We supply hire depots and small contractors who lay pipes and cables in gardens and streets.
They need a mini excavator with a cab and a dozer blade.

1. Volume: 400 machines a year.
2. Transport: no more than 4.2 t with full tanks and driver, 1.8 m wide over all fittings and 2.6 m high over the cab.
3. Ground: no more than 45 kPa nominal pressure on lawns. It must have the pull to climb a 30° bank.
4. Slewing: without end, with the tail no farther than 1.4 m from the slew axis.
5. Digging: at least 2.5 m deep, with at least 4.8 m of reach from the slew axis. Trenches are 500 to 700 mm wide.
6. Bucket: at least 22 kN at the teeth at its best angle, and at least 150° of turn.
7. Walls: it must dig a straight trench along a wall, parallel to its travel, with the trench's outer side at least 100 mm outside the running gear.
8. Speed: boom from lowest to highest in 6 s or less.
9. Blade: as wide as the running gear, moving at least 300 mm above and 300 mm below ground.
10. Attachments: customers' buckets have two 40 mm pins 220 mm apart and 154 mm between their ears. A hydraulic breaker must run too.
11. Lifting: pipes of up to 500 kg, slung 3 m from the slew axis.
12. Driver: one, in a closed cab, all year from −10 to 40 °C, with tip-over protection to ISO 12117.
13. Upkeep: it works in mud, and every working joint of the digging gear must take grease from a gun.

The maker has a general construction-machinery works with cutting, forming, welding, machining, heat treatment and painting. Outside foundries, forges, moulders, spring makers and hydraulics and engine suppliers are available.

## Design

**What the brief sets**

1. The limit of 4.2 t is 41.2 kN. At 45 kPa that needs 0.92 m² of ground contact. A 30° bank needs 20.6 kN of pull.

2. Hydraulic pressure is capped at 21 MPa. An 80 mm bore then pushes with 106 kN, a 70 mm bore with 81 kN and a 90 mm bore with 134 kN. These forces size the pins and lugs. The bucket edge is designed for 25 kN.

**Standing on a lawn**

3. Four tyres would need 0.23 m² each, a patch 760 mm long on a 300 mm tyre. Rubber tracks 300 mm wide on wheels 1,680 mm apart give 1.01 m², or 41 kPa at 4.2 t. Tracks 250 mm wide would give 49 kPa and fail.

4. Each bought travel drive gives 4,000 Nm. At the sprocket's pitch radius of 184 mm that is 21.8 kN a side.

5. A trapped stone must not tear a track, so each idler slides back 25 mm against a spring. The spring has 25 kN of preload and 38 kN at its stop. Its stress there is 8 × 38,000 × 108 / (π × 26³) = 595 MPa before the curvature factor.

6. Each travel motor hangs behind its track beam on a 15 mm plate. Track pull acts 102 mm to one side of it. At 60 kN, the spring's force at its stop plus one drive's pull, the plate alone would see about 750 MPa, far above the yield of S355. An 8 mm band, 100 mm deep, makes a channel of it, which brings that down to about 130 MPa, and also guards the motor.

**Digging beside a wall**

7. A boom fixed to the upper frame always points through the slew axis, so it can't cut a parallel trench outside the tracks. A sideways carriage would need 586 mm of travel each way, across most of a 1,480 mm deck and in front of the cab. I hang the boom on a post that turns about a king pin 840 mm ahead of the slew axis. Slewing 50° one way and swinging back 50° moves the boom 643 mm sideways. The bucket measures 588 mm over its cutters, so its outer side stands at 937 mm. The track edge is at 780 mm.

8. At the point of tipping forward, the post carries roughly 41.2 kN × 0.84 m = 35 kNm. The upper and lower nose plates are 254 mm apart between centres, so by themselves they would each see about 136 kN. That calls for 50 mm plates and a 60 mm king pin, which bends to about 370 MPa over the 58 mm between the middles of plate and jaw. A third plate holds the post's lower jaw down. The post is cast steel: it joins jaws, cheeks and a lever in several directions, and 400 a year carries a pattern.

**Depth, reach and bucket force**

9. The boom measures 2,600 mm between pins, the arm 1,410 mm, and the teeth stand 767 mm from the bucket pin. With the boom fully down, at about 45°, its tip is 736 mm below ground, so the depth is 736 + 1,410 + 767 = 2,913 mm.

10. A straight boom in that position would have its pin line 355 mm above ground over a blade 345 mm high, and its own depth would strike the blade. The bent boom leaves room for its cylinder underneath and clears a blade on the ground by over 200 mm.

11. A cylinder acting straight on the bucket's ear would have only 57 mm of lever at each end of a 150° turn, or 6 kN at the teeth. Side links and a bucket link give about 200 mm with the bucket open, where the cut starts, or 21 kN. They turn 482 mm of stroke into 176°.

12. Boom and arm are welded boxes of 6 mm S355. Their side plates stand 6 mm proud as a land for the fillets.

13. The arm cylinder is the longest, 1,585 mm between pins when open. Taken as bare 45 mm rod over that whole length, it buckles at about 160 kN against a push of 106 kN. A 40 mm rod would buckle at 102 kN.

14. The customers' buckets fix 40 mm pins, and I use that size for all the digging and blade joints except the king pin. The arm's pivot pin is among the worst loaded: 106 kN from the cylinder and 18 kN from the teeth. Half of that on each side, with 40 mm between the middles of lug and bush, bends it to about 395 MPa, not counting its grease ways. Hardened and tempered 42CrMo4 yields at about 750 MPa at this size and 650 MPa at the king pin's. Fatigue at the grease outlets, where the bending peaks, has to be worked out before release. Each pin is drilled for grease.

**Balance within a 1.4 m tail**

15. The cab stands left, the tanks right and the engine across the rear. A grey-iron counterweight wraps the left side and tail: about 1.5 m long, 550 mm high and 69 mm thick on average, or 0.41 t. Concrete would need three times the thickness and nearly use up the tail allowance.

16. A bought slewing ring carries the upper frame, and a drum just inside its inner bolt circle takes the moment to the floor of the track frame. At 35 kNm the worst of twelve M16 screws on 518 mm sees 4M/(nD) = 22.5 kN. A centre swivel passes oil at any angle.

**Making 400 a year**

- Frames, boom, arm, blade and bucket: plate cut to profile, bent where needed and welded in jigs. Ring seats are faced after welding, with 3 mm of stock.
- Pins: turned, drilled, hardened and ground. Bushes: turned bronze, pressed in.
- Sprockets and idlers: forged with draft, then bored. Sprockets are hardened.
- Teeth: investment cast and hardened. Cutting edges: 450 HB wear plate.
- Cylinders: honed tube, chromed rods, ductile-iron pistons and glands.
- Cab: bent square tube with 3 mm sheet. Covers: DC01 sheet, folded where needed.
- Bought: engine, pumps, valves, drives, slewing ring, swivel, tracks, rollers, glass, glass hammer, seat, controls, seals and fasteners.

**Order of assembly**

1. Weld and paint the frames; press in the bushes.
2. Fit idlers, rollers, drives, sprockets and tracks, then the blade.
3. Bolt on swivel and slewing ring, then lower the upper frame on.
4. Fit slew motor, radiator, power unit, valve block and counterweight.
5. Pin on swing cylinder, post, boom, arm, bucket and links.
6. Fit tanks, hood, side cover, the fitted-out cab and the door.
7. Connect hoses and wiring; fill, bleed, grease and test.

**Check against the brief**

| Need | Verdict |
|---|---|
| 1. 400 a year | met by the processes chosen |
| 2. Mass | to be tested; estimate 3.66 t empty, about 3.8 t with tanks full and driver |
| 2. Width, height | met: 1,595 mm over the cab's handrail, 2,360 mm |
| 3. Pressure | met: 41 kPa even at 4.2 t |
| 3. Climbing | pull met: 43.5 kN against 20.6 kN; grip to be tested |
| 4. Slewing, tail | met: endless, 1.22 m |
| 5. Depth, trench width | depth met: 2.91 m; width met from 588 mm up, but 500 mm needs a narrower bucket, not in the model yet |
| 5. Reach | to be tested; estimate 5.5 m |
| 6. Force | to be tested; estimate 25 kN without friction |
| 6. Turn | met: 176° |
| 7. Wall | met: 157 mm outside the track |
| 8. Boom speed | met by flow: 2.75 L at 38 L/min takes 4.3 s; to be timed under load |
| 9. Blade | met: 1,560 mm wide, about 355 mm up and 360 mm down |
| 10. Attachments | buckets met: 40 mm pins 220 mm apart, 152 mm arm boss; the breaker has separate lines, but the pumps' flow and the return line's back-pressure have to be matched to it |
| 11. Lifting | to be tested for stability, once the tipping moment over the side, the worst position, is worked out |
| 12. Closed cab | to be tested for rain; **missed** for heat and cold: no heater, and every pane is fixed. The cab needs a fresh-air unit with a heater on the engine's coolant and an air conditioner; their output has to be worked out, and the compressor will take power from the 20 kW engine |
| 12. Tip-over | to be tested; the cross beams are sized by calculation only. The seat has no belt and needs a lap belt, as the frame protects only a driver who stays inside it |
| 13. Greasing | met: every pin is fed from a nipple; mud stays open, as some joints lack dust seals |

Still open: the boom cylinder strikes a raised blade at full depth, so deep digging needs the blade down or behind, and a lock-out valve must stop the boom short of it. Cylinders have no end cushions and must get them. Their eyes, the link bosses, the blade arms and the king pin's plates have no dust seals; shorter bushes must make room for some. The blade's 6 mm face plate would yield if the full push of both tracks came on its bottom edge alone; it needs ribs or a thicker plate. Both main pumps at full flow and 21 MPa would take 26.6 kW from a 20 kW engine, so they need a power limiter.

The door's skin shuts steel on steel, which alone would let rain in. Behind it the door's frame, closed by a rail at its foot, presses a sponge-rubber seal from 20 mm to 17 mm all round. Water that gets past the skin runs out through the 8 mm gap under it.

The cab has one door, so a machine lying on its left side would shut the driver in behind fixed panes. A glass hammer therefore hangs on the right rear post, about 300 mm above the seat cushion, to break the right side pane.

The model that follows doesn't have the lap belt, fresh-air unit, heater and air conditioner yet, nor the changes still open above, and I won't release it until they are in.

design.py (build123d, millimetres) builds the pieces and their assembly, and ends with product, the parts list, where each made piece names the folder of its shop programs. Its other words: bodies: what moves as one, the first standing still; joins: how the copies of a body hold; joints: a tree, each at 0 in the pose drawn; stops: copies that meet at the end of a range; loops: pins that close a linkage; couples: gears, screws, belts and cables; springs: their two ends; cables: drawn only; order: each copy with the way it comes from, and how far; show: about six seconds of the product at work; bends: pressed aside as the other moves; digs: goes into the ground; carries: the load of its use; yearly: how many are made in a year; spec: the ratings, loads, sizes and flows of such a product. Part 1 of 4:

FILE: design.py
"""Tracked mini excavator, 3.5 t. x runs to the rear, -y is the cab side, the slew axis is z."""
from dataclasses import dataclass
from math import acos, asin, atan2, cos, degrees, dist, hypot, pi, radians, sin, tan

from build123d import *


DOCK = 762

# Pin joints
PIN, PIN_PLAY, BUSH_D, BUSH_L, BUSH_GRIP = 40, 0.1, 50, 50, 0.07
LUG, FORK, WIDE_FORK, COLLAR_D, COLLAR_L = 20, 52, 154, 70, 24
BOSS_D, BOSS_L, FOOT_BOSS_L, BOSS_HOLE = 75, WIDE_FORK - 2, 182, 75.4
KEEPER, KEEPER_HOLE, KEEPER_END = 10, 10.5, COLLAR_L / 2
LUG_Y, WIDE_Y = (FORK + LUG) / 2, (WIDE_FORK + LUG) / 2
SHORT_PIN, LONG_PIN = FORK + 2 * LUG + COLLAR_L, WIDE_FORK + 2 * (LUG + COLLAR_L)
NIPPLE, NIPPLE_THREAD, GREASE_WAY, GREASE_OUTLET, GREASE_GROOVE, PIN_SEAL = 10, 7, 9, 4, (6, 1), 4  # DIN 71412 nipples M10 x 1
WALL, LAND = 6, 6  # box plates, and the land for their fillet welds

# Undercarriage
WIDTH, TRACK_W, PITCH, LINKS, TEETH = 1560, 300, 52.5, 86, 22  # rubber track 300 x 52.5 x 86
TRACK_Y, WHEEL_X, WHEEL_Z, WHEEL_R = (WIDTH - TRACK_W) / 2, (LINKS - TEETH) * PITCH / 4, 225, 180
CARCASS, HORN, PITCH_R = 25, 22, TEETH * PITCH / 2 / pi
BEAM_W, BEAM_T, BEAM_Z, BEAM_X = 190, 8, (70, 325), (-905, 620)
BEAM_IN = TRACK_Y - BEAM_W / 2
ROLLER_D, ROLLER_X, ROLLER_Z, TOP_ROLLER_D, TOP_ROLLER_Z, BRACKET_Y = 110, (-510, -170, 170, 510), 100, 70, 370, 50
YOKE_NOSE, YOKE_BACK, YOKE_H, YOKE_W, YOKE_IN, AXLE_KEEPER = 45, (250, 285), 70, 170, 114, 71
IDLER_HUB, GUIDE, GUIDE_PLAY = YOKE_IN - 2, (25, 20, 330), 0.5
RECOIL, SPRING_D, SPRING_WIRE, SPRING_COILS, SPRING_L, SPRING_FREE = 25, 134, 26, 7, 300, 348  # hot coiled and preset; 25 kN of preload
BULKHEAD_X, BULKHEAD_T = -40, 20
CAGE = BULKHEAD_X + WHEEL_X - YOKE_BACK[0] + 23
MOTOR_PLATE, DRIVE_PCD, SPROCKET_T, SPROCKET_PCD, HUB_D = 15, 200, 24, 220, 180
MOTOR_GUARD_R, MOTOR_GUARD_W, MOTOR_GUARD_END = 132, 100, 66
BOX_X, BOX_T, BOX_FLOOR, BOX_Z, HOSE_Z = 380, 12, 268, 510, 420
DRUM_D, DRUM_WALL, DRUM_HOLE, DRUM_PORTS = 508, 10, 80, (28, 152, 208, 332)
BLADE_AT, BLADE_H, BLADE_BACK, BLADE_END, BLADE_EDGE_L = (-1680, 0), 345, 130, 8, 80
BLADE_PIVOT, BLADE_ARM_Y, BLADE_RAM = (-470, 300), 300, ((-700, 460), (-1350, 190))
BLADE_FACE = [(BLADE_BACK + 6, BLADE_H), (-15, BLADE_H, 22), (72, 195, 200), (27, 76)]

# Slew ring and upper frame
RING_D, RING_Z, RING_H, RING_STEP, RING_PCD, RING_BOLTS = 650, BOX_Z + 22, 56, 10, (518, 610), 12
RING_TOP, RING_BORE, SPIGOT_PLAY, FACING = RING_Z + RING_STEP + RING_H, 564.4, 0.2, 3
SEAT_D, SEAT_HOLE, SEAT_PCD = ((460, 606), (500, 660)), 7, (586, 532)
MODULE, RING_TEETH, PINION_TEETH, SLEW_BORE, SLEW_PCD, SWIVEL_PCD = 6, 76, 14, 110, 160, 142
PINION_AT = (0, -MODULE * (RING_TEETH - PINION_TEETH) / 2)
DECK_UNDER, DECK_Z, SKIRT_Z, FLOOR_Z, FLOOR_T, POST_D = 610, 630, 831, 845, 6, 50
MOUNT, MOUNT_SQUEEZE, MOUNT_HOLE, SLEEVE_D, SLEEVE_FLANGE = 15, 1, 32, 24, 4
DECK_FRONT, DECK_Y, CORNER_R, TAIL_AT, TAIL_R = -490, 740, (70, 250), (680, 240), 500
WALL_X, WALL_T, HOOD_Z, COVER_Z, COVER_Y, COVER_T = 540, 8, 1180, 1240, 212, 2
WEIGHT_WALL, BAFFLE_Y, HOOD_R, HOOD_T, HOOD_PIVOT, HOOD_HINGE_Y = 80, 417, TAIL_R - 40, 3, (562, 1194), (-450, 50)
HOOD_HINGE_BOLTS, HOOD_LEAF_BOLTS, HOOD_LOCK_AT = [(-25, -39), (25, -39)], [(20, 0), (38, 0)], (1035, 396)
VENT_W, VENT_PITCH, GROMMET, GROMMET_AT = 20, 32, 40, ((0, 760), (1020, 760))
KING_X, KING, KING_BUSH_D, THRUST, THRUST_D, KING_GROOVE = -840, 60, 72, 6, 100, 8
NOSE_R, NOSE_T, NOSE_L, NOSE_Z, WEB_T, WEB_ANGLE = 70, 50, 335, (DECK_Z, 884, 745), 12, (-18, 5)
SWING_BASE, SWING_Z, STAY_OFF, STAY_H, GREASE_POINT = (0, 300), 760, 65, 186, (430, 760)
CAB_MOUNTS = [(x, y) for x in (-380, 440) for y in (-630, 50)]
TRAY_MOUNTS = [(-330, 480), (495, 250), (495, 660)]
ENGINE_AT, ENGINE_FEET = (790, 50), [(x, y) for x in (-190, 190) for y in (-200, 200)]
PUMP_AT, PUMP_BOLTS = (0, -290, 220), 146  # SAE B two-bolt flange
RADIATOR_AT, RADIATOR_FEET = (ENGINE_AT[0], 450), [(-150, -55), (150, -55)]
CORE, FAN_D, FAN_Z = (400, 520), 360, 310
BATTERY_AT, BATTERY_FEET, BATTERY_POSTS = (700, 605), [(-128, 0), (128, 0)], [(-80, 30), (80, 30)]
VALVE_AT, VALVE_FEET = (-130, -560), [(x, y) for x in (-150, 150) for y in (-50, 50)]
TANK, TANK_T, TANK_AT, TANK_FEET = (420, 245, 370), 3, [(210, 340), (210, 600)], [(-235, 0), (235, 0)]
FILLER_D, FILLER_BORE, FILLER_H, FILLER_THREAD = 60, 50, 35, 18
TANK_FLOOR, SUCTION_AT, SUCTION_BORE, RETURN_AT, RETURN_BORE = 12, (120, -20), 40, (60, 230), 25
COVER_FOOT, COVER_BOLT_Y, COVER_BOLT_Z = -235, (300, 640), 1205

# Digging equipment: each member has its own side view, with its first pin at the origin
FOOT, BOOM_L, BOOM_POSE, ARM_L, ARM_POSE = (-950, 1100), 2600, -5.5, 1410, -7.5
POST_RAM, POST_LEVER, POST_W, POST_BOTTOM, POST_WEB, FOOT_R, JAW_R = (-230, -260), 240, 122, -464, 15, 55, 62
BOOM_BOX = [(0, 10, 56), (-1155, 295, 414), (-2410, 157, 6.5), (-2372, 58, 22), (-1150, 165, -256)]
BOOM_RAM, ARM_BASE, LAMP_AT = (-1128, 342), (-1515, 665), (-800, 525, 22)
PIPE_Y, PIPE_OFF, AUX_DROP, CLAMP_SHARES = 60, 18, (40, 75), (0.22, 0.85)
ARM_W, HEEL, BUCKET_BASE, ROCKER_AT = 130, (-145, 338), (-285, -190), (-30, -1192)
ARM_BOX = [(-6, -ARM_L, 50), (-45, -20, 100), (-140, 253, 6.5), (-238, 238, 22)]
SIDE_LINK, BUCKET_LINK, LINK_T, LINK_Y, EAR = 305, 300, 12, 51, (-198, 96)
BUCKET_W, BACK, EDGE_ANGLE, FLOOR_L = 540, (-302, -265, 216), -58, 195
EDGE_L, EDGE_T, EDGE_LAND, BEVEL, TOOTH_Y, TOOTH_BOLTS = 100, 12, 5, 40, (-216, -72, 72, 216), (20, 52)
BAND_T, CUTTER_T, CUTTER_BOLTS, STRIP_Y = 12, 12, [(-218, -474), (-246, -510), (-274, -546)], (-210, 0, 210)

# Hydraulic cylinders
EYE_R, NECK, CAP_L, STOP_L, PISTON_L, TUBE_WALL = 42, 70, 20, 24, 40, 7.5
GLAND_NOSE, GLAND_THREAD, GLAND_IN, GLAND_L, STUB, FINE = 22, 40, 64, 82, 30, 2
STUB_THREAD, STUB_SEAT, GAP, LEAD_IN, PORT_RELIEF, SET_SCREW = 24, 31, 0.25, 4, (20, 0.5), (6, 16)  # a lead-in is 4 times as long as deep
PISTON_SEAL, WEAR_RINGS, STUB_SEAL = (20, 6.3, 7.75), [(8, 10, 1.5), (32, 10, 1.5)], (34, 3.4, 2)  # grooves: middle, width, depth; ISO 7425
GLAND_SEAL, ROD_GUIDE, ROD_SEAL, WIPER, CORD = (28, 6.6, 4.2), (22, 25, 1.5), (62, 9, 5), (5, 6), 5
PORT_D, PORT_H, PORT_SEAT, PORT_THREAD = 30, 22, 16, 16.66  # G3/8
GUARD_OUT, GUARD_L, GUARD_BOLTS = 62, 640, (-22, 4)
RELIEF = 210  # bar

# Cab
TUBE, TUBE_R, HOOP_R, CAB_Y, CAB_X, PILLAR_X = 60, 10, 180, (-737, 197), (-460, 500), 125
HOOP = [(320, 2150), (-185, 2150), (-280, 1400)]
CAB_MID, CAB_IN, PANEL, PANEL_OUT, LAP = sum(CAB_Y) / 2, CAB_Y[1] - CAB_Y[0] - 2 * TUBE, 3, TUBE / 2 - TUBE_R, -12
GLASS, GLASS_LAP, SEAL_W, WIPER_AT = 5, 12, 16, (280, 215)
HINGE_Z, HINGE_OUT, LATCH_AT, LATCH_BOLTS = (1100, 2110), 11, (-355, 1322), [(-26, -28), (26, -28)]
SPINDLE, CRANK, THROW, BOLT_IN, BOLT_T, STRIKER, STRIKE = 14, 26, 14, 40, 24, (22, 10, 50), 10  # the striker keeps the bolt off the door seal
BUFFER_AT, BUFFER, STUD_BALL, STUD_H, PULL_X, PULL_L = (440, 1322), (44, 50), 22, 20, -150, 190
CAB_BEAM, HEADER_ANGLE, HATCH, HATCH_LAP, HATCH_T, HATCH_AT = (40, 80, 4, 8), 160, (125, 115), 25, 4, [(-170, -530), (-170, -30)]
HATCH_BOLTS, FLOOR_HOLE = [(x * (HATCH[0] + 10), y * (HATCH[1] + 10)) for x in (-1, 1) for y in (-1, 1)], 120
SEAT_AT, SEAT_H, SEAT_FEET = (180, CAB_MID), 280, [(x, y) for x in (-150, 150) for y in (-150, 150)]
STICK_Y, STICK_FEET, TRAVEL_AT, TRAVEL_FEET = (-300, 300), [(-160, 0), (160, 0)], (-330, CAB_MID), [(0, -75), (0, 75)]
PEDAL_AT, HAND_LEVER_AT, CONTROL_FEET, CONTROL_Z = [(-375, -500), (-375, -80)], [(-20, 160), (270, 160)], [(-35, -24), (35, -24)], 55
DOOR_LEGS, DOOR_FOOT, SEAL_DEPTH = (HOOP[2][0] - HOOP_R + TUBE / 2 + 16, PILLAR_X - TUBE / 2 - 15), 20, 17
HAMMER_AT, HAMMER_GRIP = (485, 1600), 18


# Drawing aids

def side(x=0, z=0, angle=0, y=0):
    """A side view: X to the rear, Y up, Z toward the cab side."""
    return Pos(x, y, z) * Rot(90, 0, 0) * Rot(0, 0, angle)


def across(x=0):
    """A cross section: X is y, Y is up, Z points to the rear."""
    return Plane.YZ.offset(x).location


def at(place, *point):
    return (place * Pos(*point)).position


def xz(place, *point):
    return at(place, *point).X, at(place, *point).Z


def polar(r, angle, centre=(0, 0)):
    return centre[0] + r * cos(radians(angle)), centre[1] + r * sin(radians(angle))


def bearing(a, b):
    return degrees(atan2(b[1] - a[1], b[0] - a[0]))


def corner(a, b, opposite):
    """The angle between the sides a and b of a triangle."""
    return degrees(acos((a * a + b * b - opposite * opposite) / (2 * a * b)))


def circle_of(pcd, count, start=0, centre=(0, 0)):
    return [polar(pcd / 2, start + 360 * k / count, centre) for k in range(count)]


def moved(points, by):
    return [(x + by[0], y + by[1]) for x, y in points]


def holes(points, d):
    return [(x, y, d) for x, y in points]


def chain(stops, grow=0, closed=True):
    """Lines and arcs that run anticlockwise over circles (x, y, r); r is 0 at a corner and negative in a hollow."""
    stops, runs, edges = [(x, y, r + grow) for x, y, r in stops], [], []
    for (x0, y0, r0), (x1, y1, r1) in zip(stops, stops[1:] + stops[:closed]):
        out = bearing((x0, y0), (x1, y1)) - degrees(asin((r1 - r0) / hypot(x1 - x0, y1 - y0))) - 90
        runs.append((Vector(polar(r0, out, (x0, y0))), Vector(polar(r1, out, (x1, y1)))))
    for (a, b), following in zip(runs, runs[1:] + runs[:1] if closed else runs[1:] + [None]):
        edges.append(Edge.make_line(a, b))
        if following and (following[0] - b).length > 1e-6:
            edges.append(Edge.make_tangent_arc(b, b - a, following[0]))
    return edges


def belt(stops, grow=0):
    return Face(Wire(chain(stops, grow)))


def path(corners, closed=False):
    """A polyline through (x, y) or (x, y, radius)."""
    with BuildLine() as line:
        radii = [c[2] if len(c) > 2 else 0 for c in (corners if closed else corners[1:-1])]
        FilletPolyline([c[:2] for c in corners], radius=radii, close=closed)
    return line.wire()


def shape(corners):
    return Face(path(corners, True))


def rounded(x0, y0, x1, y1, r):
    return shape([(x0, y0, r), (x1, y0, r), (x1, y1, r), (x0, y1, r)])


def plate(outline, t, bores=(), less=()):
    """A flat piece, centred on its thickness, with holes (x, y, d) and other cut-outs."""
    with BuildPart() as part:
        with BuildSketch():
            add(outline)
            for cut in less:
                add(cut, mode=Mode.SUBTRACT)
            for x, y, d in bores:
                with Locations((x, y)):
                    Circle(d / 2, mode=Mode.SUBTRACT)
        extrude(amount=t / 2, both=True)
    return part.part


def strip(line, t, width, less=()):
    """A bent piece, centred on its width; the metal lies to the left of the line."""
    with BuildPart() as part:
        with BuildSketch():
            add(Face(Wire(line).offset_2d(t, side=Side.LEFT, closed=True)))
        extrude(amount=width / 2, both=True)
        for cut in less:
            add(cut, mode=Mode.SUBTRACT)
    return part.part


def turned(*profile, less=()):
    """A round piece from its half section (r, z)."""
    with BuildPart() as part:
        with BuildSketch(Plane.XZ):
            add(shape(profile))
        revolve(axis=Axis.Z)
        for cut in less:
            add(cut, mode=Mode.SUBTRACT)
    return part.part


def bar(d, start, end):
    way = Vector(end) - Vector(start)
    return Solid.make_cylinder(d / 2, way.length, Plane(start, z_dir=way))


def rod(d, z0, z1, x=0, y=0):
    return bar(d, (x, y, z0), (x, y, z1))


def block(x0, x1, y0, y1, z0, z1, r=0):
    box = Solid.make_box(x1 - x0, y1 - y0, z1 - z0, Plane((x0, y0, z0)))
    return box.fillet(r, box.edges()) if r else box


def unit(*solids, less=()):
    """Solids joined into one, less its holes."""
    with BuildPart() as part:
        for solid in solids:
            add(solid)
        for cut in less:
            add(cut, mode=Mode.SUBTRACT)
    return part.part


def ring(d, bore, length, less=()):
    """A sleeve centred on its length, with broken outer edges."""
    r, h = d / 2, length / 2
    return turned((bore / 2, -h), (r - 1, -h), (r, 1 - h), (r, h - 1), (r - 1, h), (bore / 2, h), less=less)


def gear(teeth, tip, root, thick):
    """An involute outline with a tooth on X; thick is the tooth's share of the pitch."""
    r = MODULE * teeth / 2
    base = r * cos(radians(20))
    involute = lambda q: degrees(tan(a := acos(min(base / q, 1))) - a)
    flank = [(q, 180 * thick / teeth + involute(r) - involute(q)) for q in (root, (root + r) / 2, r, tip)]
    return Face(Wire.make_polygon([polar(q, 360 * k / teeth + s * a) for k in range(teeth) for s in (-1, 1) for q, a in flank[::-s]]))


# Where the members stand

STAND = Pos(0, 0, DOCK)
BOOM = side(*FOOT, BOOM_POSE)
TIP = xz(BOOM, -BOOM_L, 0)
ARM = side(*TIP, ARM_POSE)
NOSE, ROCKER = xz(ARM, 0, -ARM_L), xz(ARM, *ROCKER_AT)
BUCKET = side(*NOSE)
EAR_PIN = xz(BUCKET, *EAR)
KNUCKLE = polar(SIDE_LINK, bearing(ROCKER, EAR_PIN) - corner(SIDE_LINK, dist(ROCKER, EAR_PIN), BUCKET_LINK), ROCKER)
LEVER, LINK = side(*ROCKER, bearing(ROCKER, KNUCKLE)), side(*EAR_PIN, bearing(EAR_PIN, KNUCKLE))
POST, BLADE, LAMP = Pos(FOOT[0], 0, FOOT[1]), side(*BLADE_AT), BOOM * Pos(*LAMP_AT[:2], WIDE_FORK / 2 + 60) * Rot(0, 0, LAMP_AT[2])
FLOOR_END = polar(FLOOR_L, EDGE_ANGLE, polar(BACK[2], EDGE_ANGLE - 90, BACK))
SHELL = [(-62, -52, 0), (-140, 2, 22), BACK, (*FLOOR_END, 0)]
BUCKET_EDGE = BUCKET * Pos(*FLOOR_END) * Rot(0, 0, EDGE_ANGLE) * Rot(-90, 0, 0)
BLADE_EDGE = BLADE * Pos(*BLADE_FACE[-1]) * Rot(0, 0, bearing(*BLADE_FACE[-2:])) * Rot(-90, 0, 0)
TRACKS = [side(y=-TRACK_Y), side(y=TRACK_Y)]
DRIVES = [Pos(WHEEL_X, s * TRACK_Y, WHEEL_Z) * Rot(-90 * s, 0, 0) for s in (-1, 1)]
HUBS = [drive * Rot(0, 0, 90) for drive in DRIVES]
IDLERS = [side(-WHEEL_X, WHEEL_Z, y=s * TRACK_Y) for s in (-1, 1)]
YOKES = [IDLERS[0] * Rot(180, 0, 0), IDLERS[1]]
ROLLERS = [side(x, ROLLER_Z, y=s * TRACK_Y) for s in (-1, 1) for x in ROLLER_X]
TOP_ROLLERS = [Pos(0, s * TRACK_Y, TOP_ROLLER_Z) * Rot(90 * s, 0, 0) for s in (-1, 1)]
WEBS = [Pos(KING_X, 0, DECK_Z) * Rot(0, 0, a) * side(y=s * (NOSE_R + WEB_T / 2)) for s, a in zip((-1, 1), WEB_ANGLE)]
TANKS = [Pos(x, y, FLOOR_Z) for x, y in TANK_AT]
TANK_PORTS = [(-TANK[0] / 2, 0, z) for z in (45, 110)]
SUCTION, RETURN = TANKS[0] * Pos(*SUCTION_AT, TANK_FLOOR) * Rot(180, 0, 0), TANKS[0] * Pos(TANK[0] / 2, *RETURN_AT) * Rot(0, 90, 0)
ANCHOR, BATTERY = Pos(*SWING_BASE, SWING_Z) * Rot(0, 0, WEB_ANGLE[1]), Pos(*BATTERY_AT, DECK_Z)
CONTROLS = [Pos(x, y, FLOOR_Z) for x, y in PEDAL_AT + HAND_LEVER_AT]
ENGINE, SEAT, TRAVEL = Pos(*ENGINE_AT, DECK_Z), Pos(*SEAT_AT, FLOOR_Z + SEAT_H), Pos(*TRAVEL_AT, FLOOR_Z)
PUMP, STICKS = ENGINE * Pos(PUMP_AT) * Rot(90, 0, 0), [SEAT * Pos(0, y) for y in STICK_Y]
TAIL_BOLTS = [polar(TAIL_R - 60, a, (TAIL_AT[0], s * TAIL_AT[1])) for s, a in ((-1, -75), (-1, -35), (-1, 0), (1, 10))]
HOOD_HINGES, HOOD_LOCK = [Pos(HOOD_PIVOT[0], y, HOOD_PIVOT[1]) for y in HOOD_HINGE_Y], Pos(*HOOD_LOCK_AT, HOOD_Z + HOOD_T)


@dataclass
class Ram:
    """A cylinder between two pins. In its own frame z runs from the base pin to the rod pin, and x along the pins."""
    bore: int
    rod: int
    closed: int
    stroke: int
    base: Vector
    end: Vector
    axis: tuple = (0, -1, 0)
    port_turn: int = 0

    def __post_init__(self):
        self.length = (self.end - self.base).length
        self.out = self.length - self.closed
        self.tube = STOP_L + PISTON_L + self.stroke + GLAND_IN
        self.rod_l = self.closed - 2 * NECK - CAP_L - STOP_L
        self.port_z = (STOP_L - 10, self.tube - GLAND_IN + 10)
        self.frame = Plane(self.base, self.axis, self.end - self.base).location
        self.barrel = self.frame * Pos(0, 0, NECK + CAP_L) * Rot(0, 0, self.port_turn)
        self.gland = self.barrel * Pos(0, 0, self.tube - GLAND_IN)
        self.piston = self.frame * Pos(0, 0, NECK + CAP_L + STOP_L + self.out)
        self.eyes = [self.frame * Rot(0, -90, 0), self.frame * Pos(0, 0, self.length) * Rot(0, 90, 0)]
        self.ports = [self.barrel * Pos(self.bore / 2 + TUBE_WALL, 0, z) * Rot(0, 90, 0) for z in self.port_z]


RAMS = {
    "Boom": Ram(80, 45, 862, 548, at(side(*FOOT), *POST_RAM), at(BOOM, *BOOM_RAM), port_turn=55),
    "Arm": Ram(80, 45, 965, 620, at(BOOM, *ARM_BASE), at(ARM, *HEEL), port_turn=-30),
    "Swing": Ram(80, 45, 728, 392, Vector(*SWING_BASE, SWING_Z), Vector(FOOT[0], POST_LEVER, SWING_Z), (0, 0, 1), 90),
    "Bucket": Ram(70, 40, 825, 482, at(ARM, *BUCKET_BASE), at(side(), *KNUCKLE), port_turn=-20),
    "Blade": Ram(90, 45, 645, 140, *(at(side(), *p) for p in BLADE_RAM)),
}
BORES = {bore: [r for r in RAMS.values() if r.bore == bore] for bore in (80, 70, 90)}
GUARD = RAMS["Boom"].frame * Pos(0, -GUARD_OUT, RAMS["Boom"].length)

# Each pin: its joint (Z along the pin, Y toward the keeper bolt), the keeper's place along it, the radius of its seat, and the body that holds it
NEAR, FAR, SEAT_R = LUG_Y + (LUG + COLLAR_L) / 2, WIDE_Y + (LUG + COLLAR_L) / 2, COLLAR_D / 2

PINS = {
    "blade left": (side(*BLADE_PIVOT, y=-BLADE_ARM_Y), NEAR, SEAT_R, "undercarriage"),
    "blade right": (side(*BLADE_PIVOT, y=BLADE_ARM_Y), NEAR, SEAT_R, "undercarriage"),
    "Blade base": (side(*BLADE_RAM[0]), NEAR, SEAT_R, "undercarriage"),
    "Blade rod": (side(*BLADE_RAM[1]), NEAR, SEAT_R, "blade"),
    "Swing base": (ANCHOR * Rot(0, 0, -90), NEAR, SEAT_R, "upper"),
    "Boom rod": (BOOM * Pos(*BOOM_RAM) * Rot(0, 0, 100), NEAR, SEAT_R, "boom"),
    "Arm base": (BOOM * Pos(*ARM_BASE), NEAR, SEAT_R, "boom"),
    "Arm rod": (ARM * Pos(*HEEL), NEAR, SEAT_R, "arm"),
    "Bucket base": (ARM * Pos(*BUCKET_BASE) * Rot(0, 0, 45), NEAR, SEAT_R, "arm"),
    "Boom base": (side(*FOOT) * Pos(*POST_RAM) * Rot(0, 0, 90), SHORT_PIN / 2 - KEEPER_END, 50, "post"),
    "Swing rod": (Pos(RAMS["Swing"].end), SHORT_PIN / 2 - KEEPER_END, 45, "post"),
    "foot": (side(*FOOT), FAR, FOOT_R, "post"),
    "tip": (side(*TIP), FAR, SEAT_R, "boom"),
    "nose": (side(*NOSE, 10), FAR, SEAT_R, "bucket"),
    "ear": (side(*EAR_PIN, 30), FAR, SEAT_R, "bucket"),
    "rocker": (side(*ROCKER, -40), FAR, SEAT_R, "side links"),
    "Bucket rod": (side(*KNUCKLE, 45), FAR, SEAT_R, "side links"),
}
PIN_NO = {name: k for k, name in enumerate(PINS, 1)}
KEEPERS = [(joint * Pos(0, 0, z), r) for joint, z, r, _ in PINS.values()]
FAR_KEEPERS = [(joint * Pos(0, 0, -z), r) for joint, z, r, _ in list(PINS.values())[-5:]]
KING_AT = Pos(KING_X, 0, FOOT[1] - 132) * Rot(0, 0, -90)
KING_L = KING_AT.position.Z - DECK_Z - 3 + 20
AXLES = [yoke * Pos(0, 0, AXLE_KEEPER) * Rot(0, 0, 90) for yoke in YOKES]


@dataclass
class Pin:
    """The origin lies in the first keeper hole. A grease way from the tail, and one from the head of a long pin, has outlets at these depths."""
    length: float
    outlets: list
    keepers: tuple = (0,)
    end: float = KEEPER_END
    d: int = PIN
    off: float = 0

    def __post_init__(self):
        self.tail = self.end - self.length
        self.nipples = Pos(self.off, 0, self.tail) * Rot(180, 0, 0), Pos(self.off, 0, self.end)


SHORT = Pin(SHORT_PIN, [(LUG + FORK / 2, SHORT_PIN / 2)])
LONG = Pin(LONG_PIN, [(LONG_PIN / 2 - 49, LONG_PIN / 2), (LONG_PIN / 2 - 49,)], (0, -2 * FAR), off=11.5)
KING_PIN = Pin(KING_L, [(NOSE_T - KING_GROOVE - 3, NOSE_Z[2] + KING_GROOVE - DECK_Z - 3), (KING_AT.position.Z + 20 - NOSE_Z[1] - NOSE_T + KING_GROOVE,)], end=20, d=KING, off=16)
AXLE = Pin(YOKE_W, [(YOKE_W / 2,)], end=YOKE_W / 2 - AXLE_KEEPER)
GREASED = [*((place, SHORT if k < 11 else LONG) for k, (place, _) in enumerate(KEEPERS)), (KING_AT, KING_PIN), *((axle, AXLE) for axle in AXLES)]
NIPPLES = [place * pin.nipples[k] for k in (0, 1) for place, pin in GREASED if k < len(pin.outlets)]
NIPPLES[PIN_NO["Swing base"] - 1] = Pos(DECK_FRONT, *GREASE_POINT) * Rot(0, -90, 0)  # piped out to the skirt


def boom_top(share):
    """A place on the boom's back: X runs along it, Y into the box."""
    line = Wire(chain(BOOM_BOX)[:3])
    return BOOM * Pos(line @ share) * Rot(0, 0, bearing((0, 0), tuple(line % share)))


def hoop_line(out=0):
    """The cab's side outline, from the rear foot over the roof to the front foot."""
    return chain([(CAB_X[1] + out, FLOOR_Z, 0), *((x, z, HOOP_R + out) for x, z in HOOP), (CAB_X[0] - out, FLOOR_Z, 0)], closed=False)


def cab_side():
    line = hoop_line(LAP)
    return Face(Wire([*line, Edge.make_line(line[-1] @ 1, line[0] @ 0)]))


SLOPE = hoop_line(PANEL_OUT)[4]
RAKE = bearing(tuple(SLOPE @ 1), tuple(SLOPE @ 0))
SCREEN = side(y=CAB_MID) * Pos(SLOPE @ 1) * Rot(0, 0, RAKE - 90) * Rot(0, -90, 0)
LEFT_WALL, RIGHT_WALL, PANE_Y = side(y=CAB_Y[0] - PANEL), side(y=CAB_Y[1] + PANEL) * Rot(0, 180, 0), CAB_IN / 2 - 22
WINDOWS = {  # each pane's place, with Z outward, and its outline
    "Windscreen": (SCREEN, rounded(-PANE_Y, 22, PANE_Y, 725, 35)),
    "Lower screen": (Pos(CAB_X[0] - PANEL_OUT, CAB_MID) * Rot(0, 0, -90) * side(), shape([(-PANE_Y, 915, 70), (PANE_Y, 915, 70), (PANE_Y, 1380, 25), (-PANE_Y, 1380, 25)])),
    "Door pane": (LEFT_WALL, shape([(-405, 1410, 40), (70, 1400, 40), (60, 2250, 90), (-295, 2250, 130)])),
    "Kick pane": (LEFT_WALL, shape([(-395, 975, 40), (-100, 965, 50), (10, 1230, 40), (-395, 1240, 40)])),
    "Quarter pane": (LEFT_WALL, shape([(190, 1400, 40), (450, 1385, 40), (450, 2235, 100), (190, 2255, 40)])),
    "Side pane": (RIGHT_WALL, shape([(-440, 1300, 50), (405, 1300, 50), (295, 2250, 130), (-440, 2250, 130)])),
    "Rear pane": (Pos(CAB_X[1] + PANEL_OUT, CAB_MID) * Rot(0, 0, 90) * side(), rounded(-PANE_Y, 1400, PANE_Y, 2070, 60)),
}
WIPER_PLACE, LATCH = SCREEN * Pos(*WIPER_AT), LEFT_WALL * Pos(*LATCH_AT)
HINGES = [Pos(PILLAR_X, CAB_Y[0] - PANEL - HINGE_OUT, z) for z in HINGE_Z]
STUD_AT, CRANK_PIN = (2 * PILLAR_X - BUFFER_AT[0], BUFFER_AT[1]), (-THROW / 2, CRANK)
STRIKER_AT = Pos(CAB_X[0] + TUBE / 2, CAB_Y[0] - PANEL + BOLT_IN, LATCH_AT[1] + CRANK)
DOOR_SEAL, HAMMER = side(y=CAB_Y[0] + 20 + SEAL_DEPTH / 2), Pos(HAMMER_AT[0], CAB_Y[1] - TUBE - 15, HAMMER_AT[1])
BEAM_OFF = PANEL_OUT - PANEL - CAB_BEAM[0] / 2
CAB_BEAMS = [side(x, z, angle, CAB_MID) for x, z, angle in (
    (CAB_X[0] - BEAM_OFF, FLOOR_Z + CAB_BEAM[1] / 2, 0), (CAB_X[1] + BEAM_OFF, FLOOR_Z + CAB_BEAM[1] / 2, 0),
    (*polar(HOOP_R + BEAM_OFF - 3, HEADER_ANGLE, HOOP[1]), HEADER_ANGLE), (CAB_X[1] + BEAM_OFF, HOOP[0][1] - CAB_BEAM[1] / 2, 0))]


# Pins, bushes and bosses

def make_pin(pin):
    r, z0, z1 = (pin.d - PIN_PLAY) / 2, pin.tail, pin.end
    keepers = [bar(KEEPER_HOLE, (0, -pin.d, z), (0, pin.d, z)) for z in pin.keepers]
    grease = [mouth * cut for mouth, depths in zip(pin.nipples, pin.outlets)
              for cut in (rod(NIPPLE, -NIPPLE_THREAD, 0), rod(GREASE_WAY, -max(depths) - GREASE_OUTLET, 0), *(bar(GREASE_OUTLET, (0, 0, -z), (pin.d, 0, -z)) for z in depths))]
    return turned((0, z0), (r - 2, z0), (r, z0 + 2), (r, z1 - 2), (r - 2, z1), (0, z1), less=keepers + grease)


def make_short_pin():
    return make_pin(SHORT)


def make_long_pin():
    return make_pin(LONG)


def make_king_pin():
    return make_pin(KING_PIN)


def make_idler_axle():
    return make_pin(AXLE)


def make_collar():
    return ring(COLLAR_D, PIN, COLLAR_L, [bar(KEEPER, (0, 0, 0), (0, COLLAR_D, 0))])


def grease_groove(bore, z):
    width, depth = GREASE_GROOVE
    return rod(bore + 2 * depth, z - width / 2, z + width / 2)


def make_bush():
    return ring(BUSH_D + BUSH_GRIP, PIN, BUSH_L, [grease_groove(PIN, 0)])


def make_pin_seal():
    return turned((PIN / 2 - 0.4, -PIN_SEAL / 2), (BUSH_D / 2, -PIN_SEAL / 2), (BUSH_D / 2, PIN_SEAL / 2), (PIN / 2 - 0.4, PIN_SEAL / 2))


def make_grease_nipple():
    return unit(rod(NIPPLE, -5.5, 0), hexagon(11, 0, 3), turned((0, 3), (2.4, 3), (2.4, 6), (3.25, 7.5), (2.2, 11), (0, 11)), less=[rod(2, -5.5, 11)])


def make_king_bush():
    r = (KING_BUSH_D + BUSH_GRIP) / 2
    return turned((KING / 2, 2 - NOSE_T), (r - 1, 2 - NOSE_T), (r, 3 - NOSE_T), (r, 0), (THRUST_D / 2, 0), (THRUST_D / 2, THRUST), (KING / 2, THRUST),
                  less=[grease_groove(KING, -KING_GROOVE)])


def make_boss():
    return ring(BOSS_D, BUSH_D, BOSS_L)


def make_foot_boss():
    return ring(BOSS_D, BUSH_D, FOOT_BOSS_L)


def make_link_boss():
    return ring(BOSS_D, BUSH_D, BUSH_L)


# Track frame and running gear

def box_corners():
    return [(BEAM_IN, 285), (330, BOX_Z, 50), (-330, BOX_Z, 50), (-BEAM_IN, 285)]


def make_centre_top():
    swivel = [bar(d, (x, BOX_Z - 30, y), (x, BOX_Z + 1, y)) for x, y, d in [(0, 0, 112), *holes(circle_of(SWIVEL_PCD, 4, 45), 12)]]
    return strip(path(box_corners()), BOX_T, 2 * BOX_X, swivel)


def make_centre_wall():
    outline = shape([*box_corners(), (-BEAM_IN, 170), (-400, BOX_FLOOR - 18, 80), (400, BOX_FLOOR - 18, 80), (BEAM_IN, 170)])
    return plate(outline, BOX_T, holes([(-160, HOSE_Z), (160, HOSE_Z)], 70))


def make_centre_floor():
    return plate(rounded(-BOX_X, -BEAM_IN, BOX_X, BEAM_IN, 5), 8, [(0, 0, 300)])


def make_centre_drum():
    """It carries the slewing ring's moment down to the floor of the box."""
    hoses = [bar(DRUM_HOLE, (*polar(100, a), HOSE_Z), (*polar(DRUM_D, a), HOSE_Z)) for a in DRUM_PORTS]
    return unit(rod(DRUM_D, BOX_FLOOR, BOX_Z - BOX_T), less=[rod(DRUM_D - 2 * DRUM_WALL, BOX_FLOOR, BOX_Z), *hoses])


def make_ring_seat(stock=0):
    """Faced after welding, inside a rim that centres the slewing ring; z = 0 is the face. It is held for that by the rim's holes."""
    (bore, d), z = SEAT_D[0], BOX_Z - RING_Z
    bolts = [rod(size, z, FACING, x, y) for x, y, size in holes(circle_of(RING_PCD[0], RING_BOLTS), 16) + holes(circle_of(SEAT_PCD[0], 6, 15), SEAT_HOLE)]
    return unit(rod(d, z, FACING), less=[rod(bore, z, FACING), rod(RING_BORE - SPIGOT_PLAY, stock, FACING + 1), *bolts])


def make_beam_side():
    z0, z1, (x0, x1) = BEAM_Z[0], BEAM_Z[1] - BEAM_T, BEAM_X
    slot = belt([(x, WHEEL_Z, 16) for x in (x0, RECOIL - WHEEL_X)])  # for the idler's grease nipple
    bores = [*((x, ROLLER_Z, 17.5) for x in ROLLER_X), (BULKHEAD_X - 80, WHEEL_Z, 44)]
    return plate(shape([(x0 + 165, z0), (x1, z0), (x1, z1), (x0, z1), (x0, z0 + 80)]), BEAM_T, bores, [slot])


def make_beam_top():
    x0, x1 = BEAM_X
    return plate(rounded(x0, -BEAM_W / 2, x1, BEAM_W / 2, 3), BEAM_T, less=[rounded(x0 - 20, -42, 210 - WHEEL_X, 42, 10)])


def make_guide_rail():
    w, h, length = GUIDE
    return unit(block(-w / 2, w / 2, -h / 2, h / 2, 0, length))


def make_bulkhead():
    w, top = BEAM_W / 2 - BEAM_T, BEAM_Z[1] - BEAM_T - WHEEL_Z
    return plate(shape([(-w, -60), (w, -60), (w, top, 12), (-w, top, 12)]), BULKHEAD_T, [(0, 0, 17.5)])


def motor_outline(land, back=0):
    x = BOX_X + BOX_T - WHEEL_X + back
    return [(x, -MOTOR_GUARD_END - land, 0), (0, 0, MOTOR_GUARD_R + land), (x, MOTOR_GUARD_END + land, 0)]


def make_motor_plate():
    return plate(belt(motor_outline(LAND + 2)), MOTOR_PLATE, [(0, 0, 161), *holes(circle_of(DRIVE_PCD, 6), 13.5)])


def make_motor_guard():
    """A band round the travel motor, which makes a channel of the motor plate."""
    return strip(chain(motor_outline(0, 0.1), closed=False), BEAM_T, MOTOR_GUARD_W)


def make_roller_bracket():
    foot = BEAM_Z[1] - TOP_ROLLER_Z
    return plate(belt([(0, 0, 24), (-45, foot, 0), (45, foot, 0)]), BOX_T, [(0, 0, 13.5)])


def make_blade_pivot_lug():
    foot = -BOX_X - BOX_T - BLADE_PIVOT[0]
    return plate(belt([(0, 0, 45), (foot, -45, 0), (foot, 75, 0)]), LUG, [(0, 0, PIN)])


def make_frame_lug():
    foot = -BOX_X - BOX_T - BLADE_RAM[0][0]
    return plate(belt([(0, 0, 45), (foot, -180, 0), (foot, 40, 0)]), LUG, [(0, 0, PIN)])


def make_idler(bored=True):
    hub = IDLER_HUB / 2
    half = [(0, hub), (40, hub, 5), (45, 12, 10), (130, 12, 8), (133, 34, 4), (WHEEL_R - HORN - 4, 34, 4), (WHEEL_R - HORN - 2, 15, 5), (WHEEL_R - 1.5, 15, 3)]
    return turned(*half, (WHEEL_R, 0), *((p[0], -p[1], *p[2:]) for p in half[::-1]), less=[rod(BUSH_D, -hub, hub)] * bored)


def yoke_blank():
    w, inner, (x0, x1) = YOKE_W / 2, YOKE_IN / 2, YOKE_BACK
    outline = shape([(-YOKE_NOSE, -w, 5), (x1, -w, 20), (x1, w, 20), (-YOKE_NOSE, w, 5), (-YOKE_NOSE, inner, 5), (x0, inner, 15), (x0, -inner, 15), (-YOKE_NOSE, -inner, 5)])
    return plate(outline, YOKE_H)


def make_idler_yoke():
    return unit(yoke_blank(), less=[bar(PIN, (0, -YOKE_W, 0), (0, YOKE_W, 0)), bar(20.5, (0, 0, 0), (YOKE_BACK[1], 0, 0)), bar(KEEPER, (-YOKE_NOSE, -AXLE_KEEPER, 0), (0, -AXLE_KEEPER, 0))])


def make_recoil_spring():
    return unit(rod(SPRING_D, 0, SPRING_L), less=[rod(SPRING_D - 2 * SPRING_WIRE, 0, SPRING_L)])


def make_adjuster():
    """A grease ram whose rod cages the recoil spring and whose sleeve ends the recoil; z = 0 is its foot on the bulkhead."""
    seat = BULKHEAD_X + WHEEL_X - YOKE_BACK[1] - SPRING_L
    return unit(rod(70, 0, 130), rod(40, 130, seat), rod(SPRING_D, seat - 15, seat), rod(SPRING_D - 2 * SPRING_WIRE - 4, seat, seat + 20),
                rod(45, seat, seat + SPRING_L - RECOIL), rod(20, seat, CAGE), bar(19, (0, -55, 80), (0, 55, 80)), less=[rod(16, 0, 30)])


def make_sprocket(machined=True):
    """The teeth enter between the steel cores of the track."""
    h, root, tip = SPROCKET_T / 2, WHEEL_R + 0.5, WHEEL_R + 22
    flank = [(root, -4.4, 4), (tip, -1.6, 3), (tip, 1.6, 3), (root, 4.4, 4)]
    with BuildPart() as sprocket:
        with BuildSketch():
            add(shape([(*polar(r, 360 * k / TEETH + a), f) for k in range(TEETH) for r, a, f in flank]))
        extrude(amount=h, both=True, taper=5)
        add(turned((0, -h), (HUB_D / 2 - 2, -h), (HUB_D / 2 - 3.5, 0), (HUB_D / 2 - 2, h), (0, h)), mode=Mode.SUBTRACT)
        if machined:
            add([rod(HUB_D, -h, h), *(rod(13.5, -h, h, x, y) for x, y in circle_of(SPROCKET_PCD, 6))], mode=Mode.SUBTRACT)
    return sprocket.part


def make_track():
    """Staggered tread lugs, a window between each two cores, and two rows of guide horns as ribs."""
    loop = lambda r: belt([(WHEEL_X, WHEEL_Z, r), (-WHEEL_X, WHEEL_Z, r)])
    line = Wire(chain([(WHEEL_X, WHEEL_Z, PITCH_R), (-WHEEL_X, WHEEL_Z, PITCH_R)]))
    links = [Pos(line @ (k / LINKS)) * Rot(0, 0, bearing((0, 0), tuple(line % (k / LINKS)))) * Rot(90, 0, 0) for k in range(LINKS)]
    tread, top = WHEEL_R + CARCASS - PITCH_R, WHEEL_Z - PITCH_R
    with BuildPart() as lug:
        with BuildSketch(Plane.XY.offset(tread - 8)):
            Polygon((-22, 24), (30, 24), (38, TRACK_W / 2 - 1), (-32, TRACK_W / 2 - 1), align=None)
        extrude(amount=top - tread + 8, taper=10)
    with BuildPart() as track:
        add(plate(loop(WHEEL_R + CARCASS), TRACK_W, less=[loop(WHEEL_R)]))
        with Locations((0, 0, -28), (0, 0, 28)):
            add(plate(loop(WHEEL_R), 20, less=[loop(WHEEL_R - HORN)]))
        add([link * Rot(0, 0, 180 * k) * lug.part for k, link in enumerate(links)])
        add([link * block(-16, 16, -15, 15, -15, 30) for link in links], mode=Mode.SUBTRACT)
    return track.part


def make_travel_motor():
    face = -BEAM_W / 2
    return unit(rod(160, face - 130, face), rod(228, face, face + 22), rod(140, face, -60), less=[rod(12, face, face + 22, x, y) for x, y in circle_of(DRIVE_PCD, 6)])


def make_drive_hub():
    face = -SPROCKET_T / 2
    return unit(turned((70.1, -70), (95, -70), (95, face - 22), (124, face - 22), (124, face), (HUB_D / 2 - 0.05, face), (HUB_D / 2 - 0.05, 105, 12), (0, 105), (0, -60), (70.1, -60)),
                less=[rod(12, face - 22, face, x, y) for x, y in circle_of(SPROCKET_PCD, 6)])


def make_roller_shaft():
    w = BEAM_W / 2 - BEAM_T
    return unit(rod(30, -w, w), rod(44, -w, 10 - w), rod(44, w - 10, w), less=[rod(16, -w, 35 - w), rod(16, w - 35, w)])


def make_roller():
    w, r = BEAM_W / 2 - BEAM_T - 10.5, ROLLER_D / 2
    return turned((15.1, -w), (r, -w, 4), (r, -44, 3), (30, -40), (30, 40), (r, 44, 3), (r, w, 4), (15.1, w))


def make_top_roller_shaft():
    return unit(rod(20, -15.5, BRACKET_Y), rod(24, 15.5, BRACKET_Y), rod(24, -17.5, -15.5), less=[rod(12, BRACKET_Y - 25, BRACKET_Y)])


def make_top_roller():
    return ring(TOP_ROLLER_D, 20.2, 30)


# Blade

def make_mouldboard():
    return strip(path(BLADE_FACE), WALL, WIDTH - 2 * BLADE_END)


def make_blade_back():
    return strip(path([(50, 80), (BLADE_BACK, 80, 26), (BLADE_BACK, BLADE_H - WALL)]), 8, WIDTH - 2 * BLADE_END)


def make_blade_end():
    return plate(shape([*BLADE_FACE, (8, 25), (BLADE_BACK - 20, 40, 30), (BLADE_BACK + 6, 110, 30)]), BLADE_END)

def edge_section(length):
    return [(0, 0), (length, 0), (length, EDGE_LAND), (length - (EDGE_T - EDGE_LAND) / tan(radians(BEVEL)), EDGE_T), (0, EDGE_T)]


def cutting_edge(length, width, bores=()):
    """Wear plate lying on z = 0, bevelled toward +x."""
    with BuildPart() as edge:
        with BuildSketch(Plane.XZ):
            Polygon(*edge_section(length), align=None)
        extrude(amount=width / 2, both=True)
        for x, y, d in bores:
            add(rod(d, 0, EDGE_T, x, y), mode=Mode.SUBTRACT)
    return edge.part

def make_blade_edge():
    return cutting_edge(BLADE_EDGE_L, WIDTH - 2 * BLADE_END)


def make_blade_arm():
    foot = BLADE_AT[0] + BLADE_BACK - BLADE_PIVOT[0]
    return plate(belt([(0, 0, 45), (foot, -50, 0), (foot, -180, 0)]), BUSH_L, [(0, 0, BUSH_D)])


def make_blade_lug():
    foot = BLADE_AT[0] + BLADE_BACK - BLADE_RAM[1][0]
    return plate(belt([(0, 0, 45), (foot, 100, 0), (foot, -75, 0)]), LUG, [(0, 0, PIN)])


# Slewing gear, bought

def make_slew_inner():
    r = MODULE * RING_TEETH / 2
    with BuildPart() as inner:
        add(turned((200, 0), (282, 0), (282, 26), (289, 33), (282, 40), (282, RING_H), (200, RING_H)))
        extrude(gear(RING_TEETH, r + 1.25 * MODULE, r - 0.6 * MODULE, 0.515), RING_H, dir=(0, 0, 1), mode=Mode.SUBTRACT)
        with Locations([(x, y, RING_H) for x, y in circle_of(RING_PCD[0], RING_BOLTS)]):
            CounterBoreHole(17.5 / 2, 13, 17)
    return inner.part


def make_slew_outer():
    r, top = RING_BORE / 2, RING_TOP - RING_Z
    return turned((r, RING_STEP), (RING_D / 2, RING_STEP), (RING_D / 2, top), (r, top), (r, 40), (r + 7, 33), (r, 26),
                  less=[rod(16, top - 35, top, x, y) for x, y in circle_of(RING_PCD[1], RING_BOLTS, 15)])


def make_slew_motor():
    return unit(rod(SLEW_BORE - SPIGOT_PLAY, -25, 0), rod(190, 0, 15), rod(125, 15, 130), block(-55, 55, -50, 50, 125, 190, 8),
                less=[rod(50.2, -25, 10), *(rod(13.5, 0, 15, x, y) for x, y in circle_of(SLEW_PCD, 6))])


def make_slew_pinion():
    r = MODULE * PINION_TEETH / 2
    return unit(Pos(0, 0, -67) * plate(gear(PINION_TEETH, r + MODULE, r - 1.25 * MODULE, 0.485), 55), rod(50, -45, 10))


def make_swivel_housing():
    return unit(rod(110, -140, 50), rod(170, 0, 12), less=[rod(70.2, -100, 50), rod(84, -100, -89.8), *(rod(13.5, 0, 12, x, y) for x, y in circle_of(SWIVEL_PCD, 4, 45))])


def make_swivel_shaft():
    return unit(rod(82, -100, -90), rod(70, -100, 52), block(-40, 40, -30, 30, 51, 175))


# Upper frame

def deck_outline():
    (left, right), (x, y) = CORNER_R, TAIL_AT
    return belt([(KING_X, 0, 85), (DECK_FRONT, -215, 0), (DECK_FRONT + left, left - DECK_Y, left), (WALL_X, 20 - DECK_Y, 20),
                 (x, -y, TAIL_R - 20), (x, y, TAIL_R - 20), (WALL_X, DECK_Y - 20, 20), (DECK_FRONT + right, DECK_Y - right, right), (DECK_FRONT, 125, 0)])


def make_deck():
    tapped = [*circle_of(SLEW_PCD, 6, centre=PINION_AT), *moved(ENGINE_FEET, ENGINE_AT), *moved(VALVE_FEET, VALVE_AT),
              *moved(RADIATOR_FEET, RADIATOR_AT), *moved(BATTERY_FEET, BATTERY_AT)]
    bores = [(*PINION_AT, SLEW_BORE), (KING_X, 0, KING - 6), (*ENGINE_AT, 200), *holes(tapped, 12), *holes(TAIL_BOLTS, 22), *holes(circle_of(RING_PCD[1], RING_BOLTS, 15), 17.5)]
    return plate(deck_outline(), DECK_Z - DECK_UNDER, bores, [rounded(-40.5, -30.5, 40.5, 30.5, 1)])


def make_deck_seat(stock=0):
    """Faced after welding, round a spigot that centres the slewing ring; z = 0 is the face. It is held for that by the spigot's holes."""
    (bore, d), top = SEAT_D[1], DECK_UNDER - RING_TOP
    bolts = [rod(size, -FACING, top, x, y) for x, y, size in holes(circle_of(RING_PCD[1], RING_BOLTS, 15), 17.5) + holes(circle_of(SEAT_PCD[1], 6), SEAT_HOLE)]
    return unit(rod(d, -stock, top), rod(RING_BORE - SPIGOT_PLAY, -FACING, 0), less=[rod(bore, -FACING, top), *bolts])


def make_web(angle, ports):
    a = radians(abs(angle))
    along = lambda x: (x - KING_X + NOSE_R * sin(a)) / cos(a)
    end, step, low, high = along(WALL_X), along(KING_X + NOSE_L), SKIRT_Z - DECK_Z - 5, NOSE_Z[1] + NOSE_T - DECK_Z
    return plate(shape([(80, 0), (end, 0), (end, low), (step, low, 8), (step, high, 30), (80, high, 5)]), WEB_T, [(x, low / 2, 100) for x in ports])


def make_left_web():
    return make_web(WEB_ANGLE[0], (620, 900))


def make_right_web():
    return make_web(WEB_ANGLE[1], (1150,))


def make_web_rib():
    return plate(shape([(95, 0), (335, 0), (335, 22, 5), (120, 22, 10)]), WEB_T)


def make_nose_plate():
    left, right = (NOSE_R / cos(radians(a)) + NOSE_L * tan(radians(abs(a))) for a in WEB_ANGLE)
    return plate(belt([(0, 0, NOSE_R), (NOSE_L, -left, 0), (NOSE_L, right, 0)]), NOSE_T, [(0, 0, KING_BUSH_D)])


def make_swing_lug():
    """It spans from the right web to the stay, so that both take the cylinder's push along their length."""
    a = radians(WEB_ANGLE[1])
    foot = NOSE_R + WEB_T - SWING_BASE[1] * cos(a) + (SWING_BASE[0] - KING_X) * sin(a)
    return plate(shape([(-50, foot), (130, foot), (130, STAY_OFF), (-50, STAY_OFF)]), LUG, [(0, 0, PIN)])


def make_swing_stay():
    a = radians(WEB_ANGLE[1])
    end = (WALL_X - SWING_BASE[0] + STAY_OFF * sin(a)) / cos(a)
    return plate(shape([(-60, 0), (end, 0), (end, STAY_H), (-60, STAY_H, 5)]), WEB_T, [(end - 120, STAY_H / 2, 70)])


def make_firewall():
    outline = shape([(-DECK_Y, DECK_Z), (DECK_Y, DECK_Z), (DECK_Y, COVER_Z - 10, 5), (COVER_Y, COVER_Z - 10, 5), (COVER_Y, HOOD_Z), (-DECK_Y, HOOD_Z)])
    hoses = [(-570, 730, 120), (325, 725, 120), (560, FLOOR_Z + RETURN_AT[1], 60), (*GROMMET_AT[0], GROMMET)]
    hinges = [p for y in HOOD_HINGE_Y for p in moved(HOOD_HINGE_BOLTS, (y, HOOD_PIVOT[1]))]
    return plate(outline, WALL_T, [*hoses, *holes(hinges, 9), *((y, COVER_BOLT_Z, 8) for y in COVER_BOLT_Y)])


def make_baffle():
    """It closes the bay round the radiator, parts cool air from hot, and takes the hood's catch."""
    x0, x1, (left, right), top = WALL_X + WALL_T, TAIL_AT[0] + HOOD_R - 35, (RADIATOR_AT[0] + s * (CORE[0] / 2 + 2) for s in (-1, 1)), DECK_Z + CORE[1] + 2
    outline = shape([(x0, DECK_Z), (left, DECK_Z), (left, top, 4), (right, top, 4), (right, DECK_Z), (x1, DECK_Z), (x1, HOOD_Z), (x0, HOOD_Z)])
    return plate(outline, WALL_T, [(*GROMMET_AT[1], GROMMET)], [rounded(HOOD_LOCK_AT[0] - 30, HOOD_Z - 28, HOOD_LOCK_AT[0] + 20, HOOD_Z - 16.5, 3)])


def make_inlet_grille():
    """The fan draws its air through the right rear corner."""
    folds = [polar(HOOD_R, a) for a in (30, 50, 70, 90)]
    corners = [(folds[0][0], BAFFLE_Y + WALL_T - TAIL_AT[1]), *((x, y, 2 * HOOD_T) for x, y in folds), (WALL_X + WALL_T - TAIL_AT[0], HOOD_R)]
    slot, slots = plate(rounded(-VENT_W / 2, -120, VENT_W / 2, 120, 8), 4 * HOOD_T), []
    for a, b, count in zip(folds, corners[2:], (4, 4, 4, 3)):
        first = (dist(a, b[:2]) - VENT_PITCH * (count - 1)) / 2
        slots += [Pos(a) * Rot(0, 0, bearing(a, b)) * side(first + VENT_PITCH * k, z) * slot for k in range(count) for z in (-130, 130)]
    return strip(path(corners), HOOD_T, HOOD_Z - DECK_Z, slots)


def make_grommet(d, t):
    r, h = d / 2, t / 2
    return turned((r - 4, -h - 3), (r + 4, -h - 3), (r + 4, -h), (r, -h), (r, h), (r + 4, h), (r + 4, h + 3), (r - 4, h + 3))


def make_left_skirt():
    return strip(path([(DECK_FRONT, -201.5), (DECK_FRONT, -DECK_Y, CORNER_R[0]), (WALL_X, -DECK_Y)]), 4, SKIRT_Z - DECK_Z)


def make_right_skirt():
    y, z = GREASE_POINT[0], GREASE_POINT[1] - (DECK_Z + SKIRT_Z) / 2
    return strip(path([(WALL_X, DECK_Y), (DECK_FRONT, DECK_Y, CORNER_R[1]), (DECK_FRONT, 380)]), 4, SKIRT_Z - DECK_Z, [bar(NIPPLE, (DECK_FRONT, y, z), (DECK_FRONT + 4, y, z))])


TRAY_H = FLOOR_Z - FLOOR_T - DECK_Z
MOUNT_H, SLEEVE_L = TRAY_H - MOUNT, 2 * MOUNT + FLOOR_T


def make_post(height):
    return unit(rod(POST_D, 0, height), less=[rod(16, height - 40, height)])


def make_mount():
    """The rubber under the cab floor, with a pilot in the floor's hole; z = 0 is the top of the post."""
    return unit(rod(POST_D, -MOUNT_SQUEEZE, MOUNT), rod(MOUNT_HOLE, 0, MOUNT + FLOOR_T), less=[rod(SLEEVE_D, -MOUNT_SQUEEZE, SLEEVE_L)])


def make_mount_pad():
    return unit(rod(POST_D, MOUNT + FLOOR_T, SLEEVE_L + MOUNT_SQUEEZE), less=[rod(SLEEVE_D, 0, SLEEVE_L + MOUNT_SQUEEZE)])


def make_mount_sleeve():
    """The bolt is tightened against it, and its flange squeezes both rubbers."""
    return unit(rod(SLEEVE_D, 0, SLEEVE_L), rod(POST_D, SLEEVE_L, SLEEVE_L + SLEEVE_FLANGE), less=[rod(17, 0, SLEEVE_L + SLEEVE_FLANGE)])
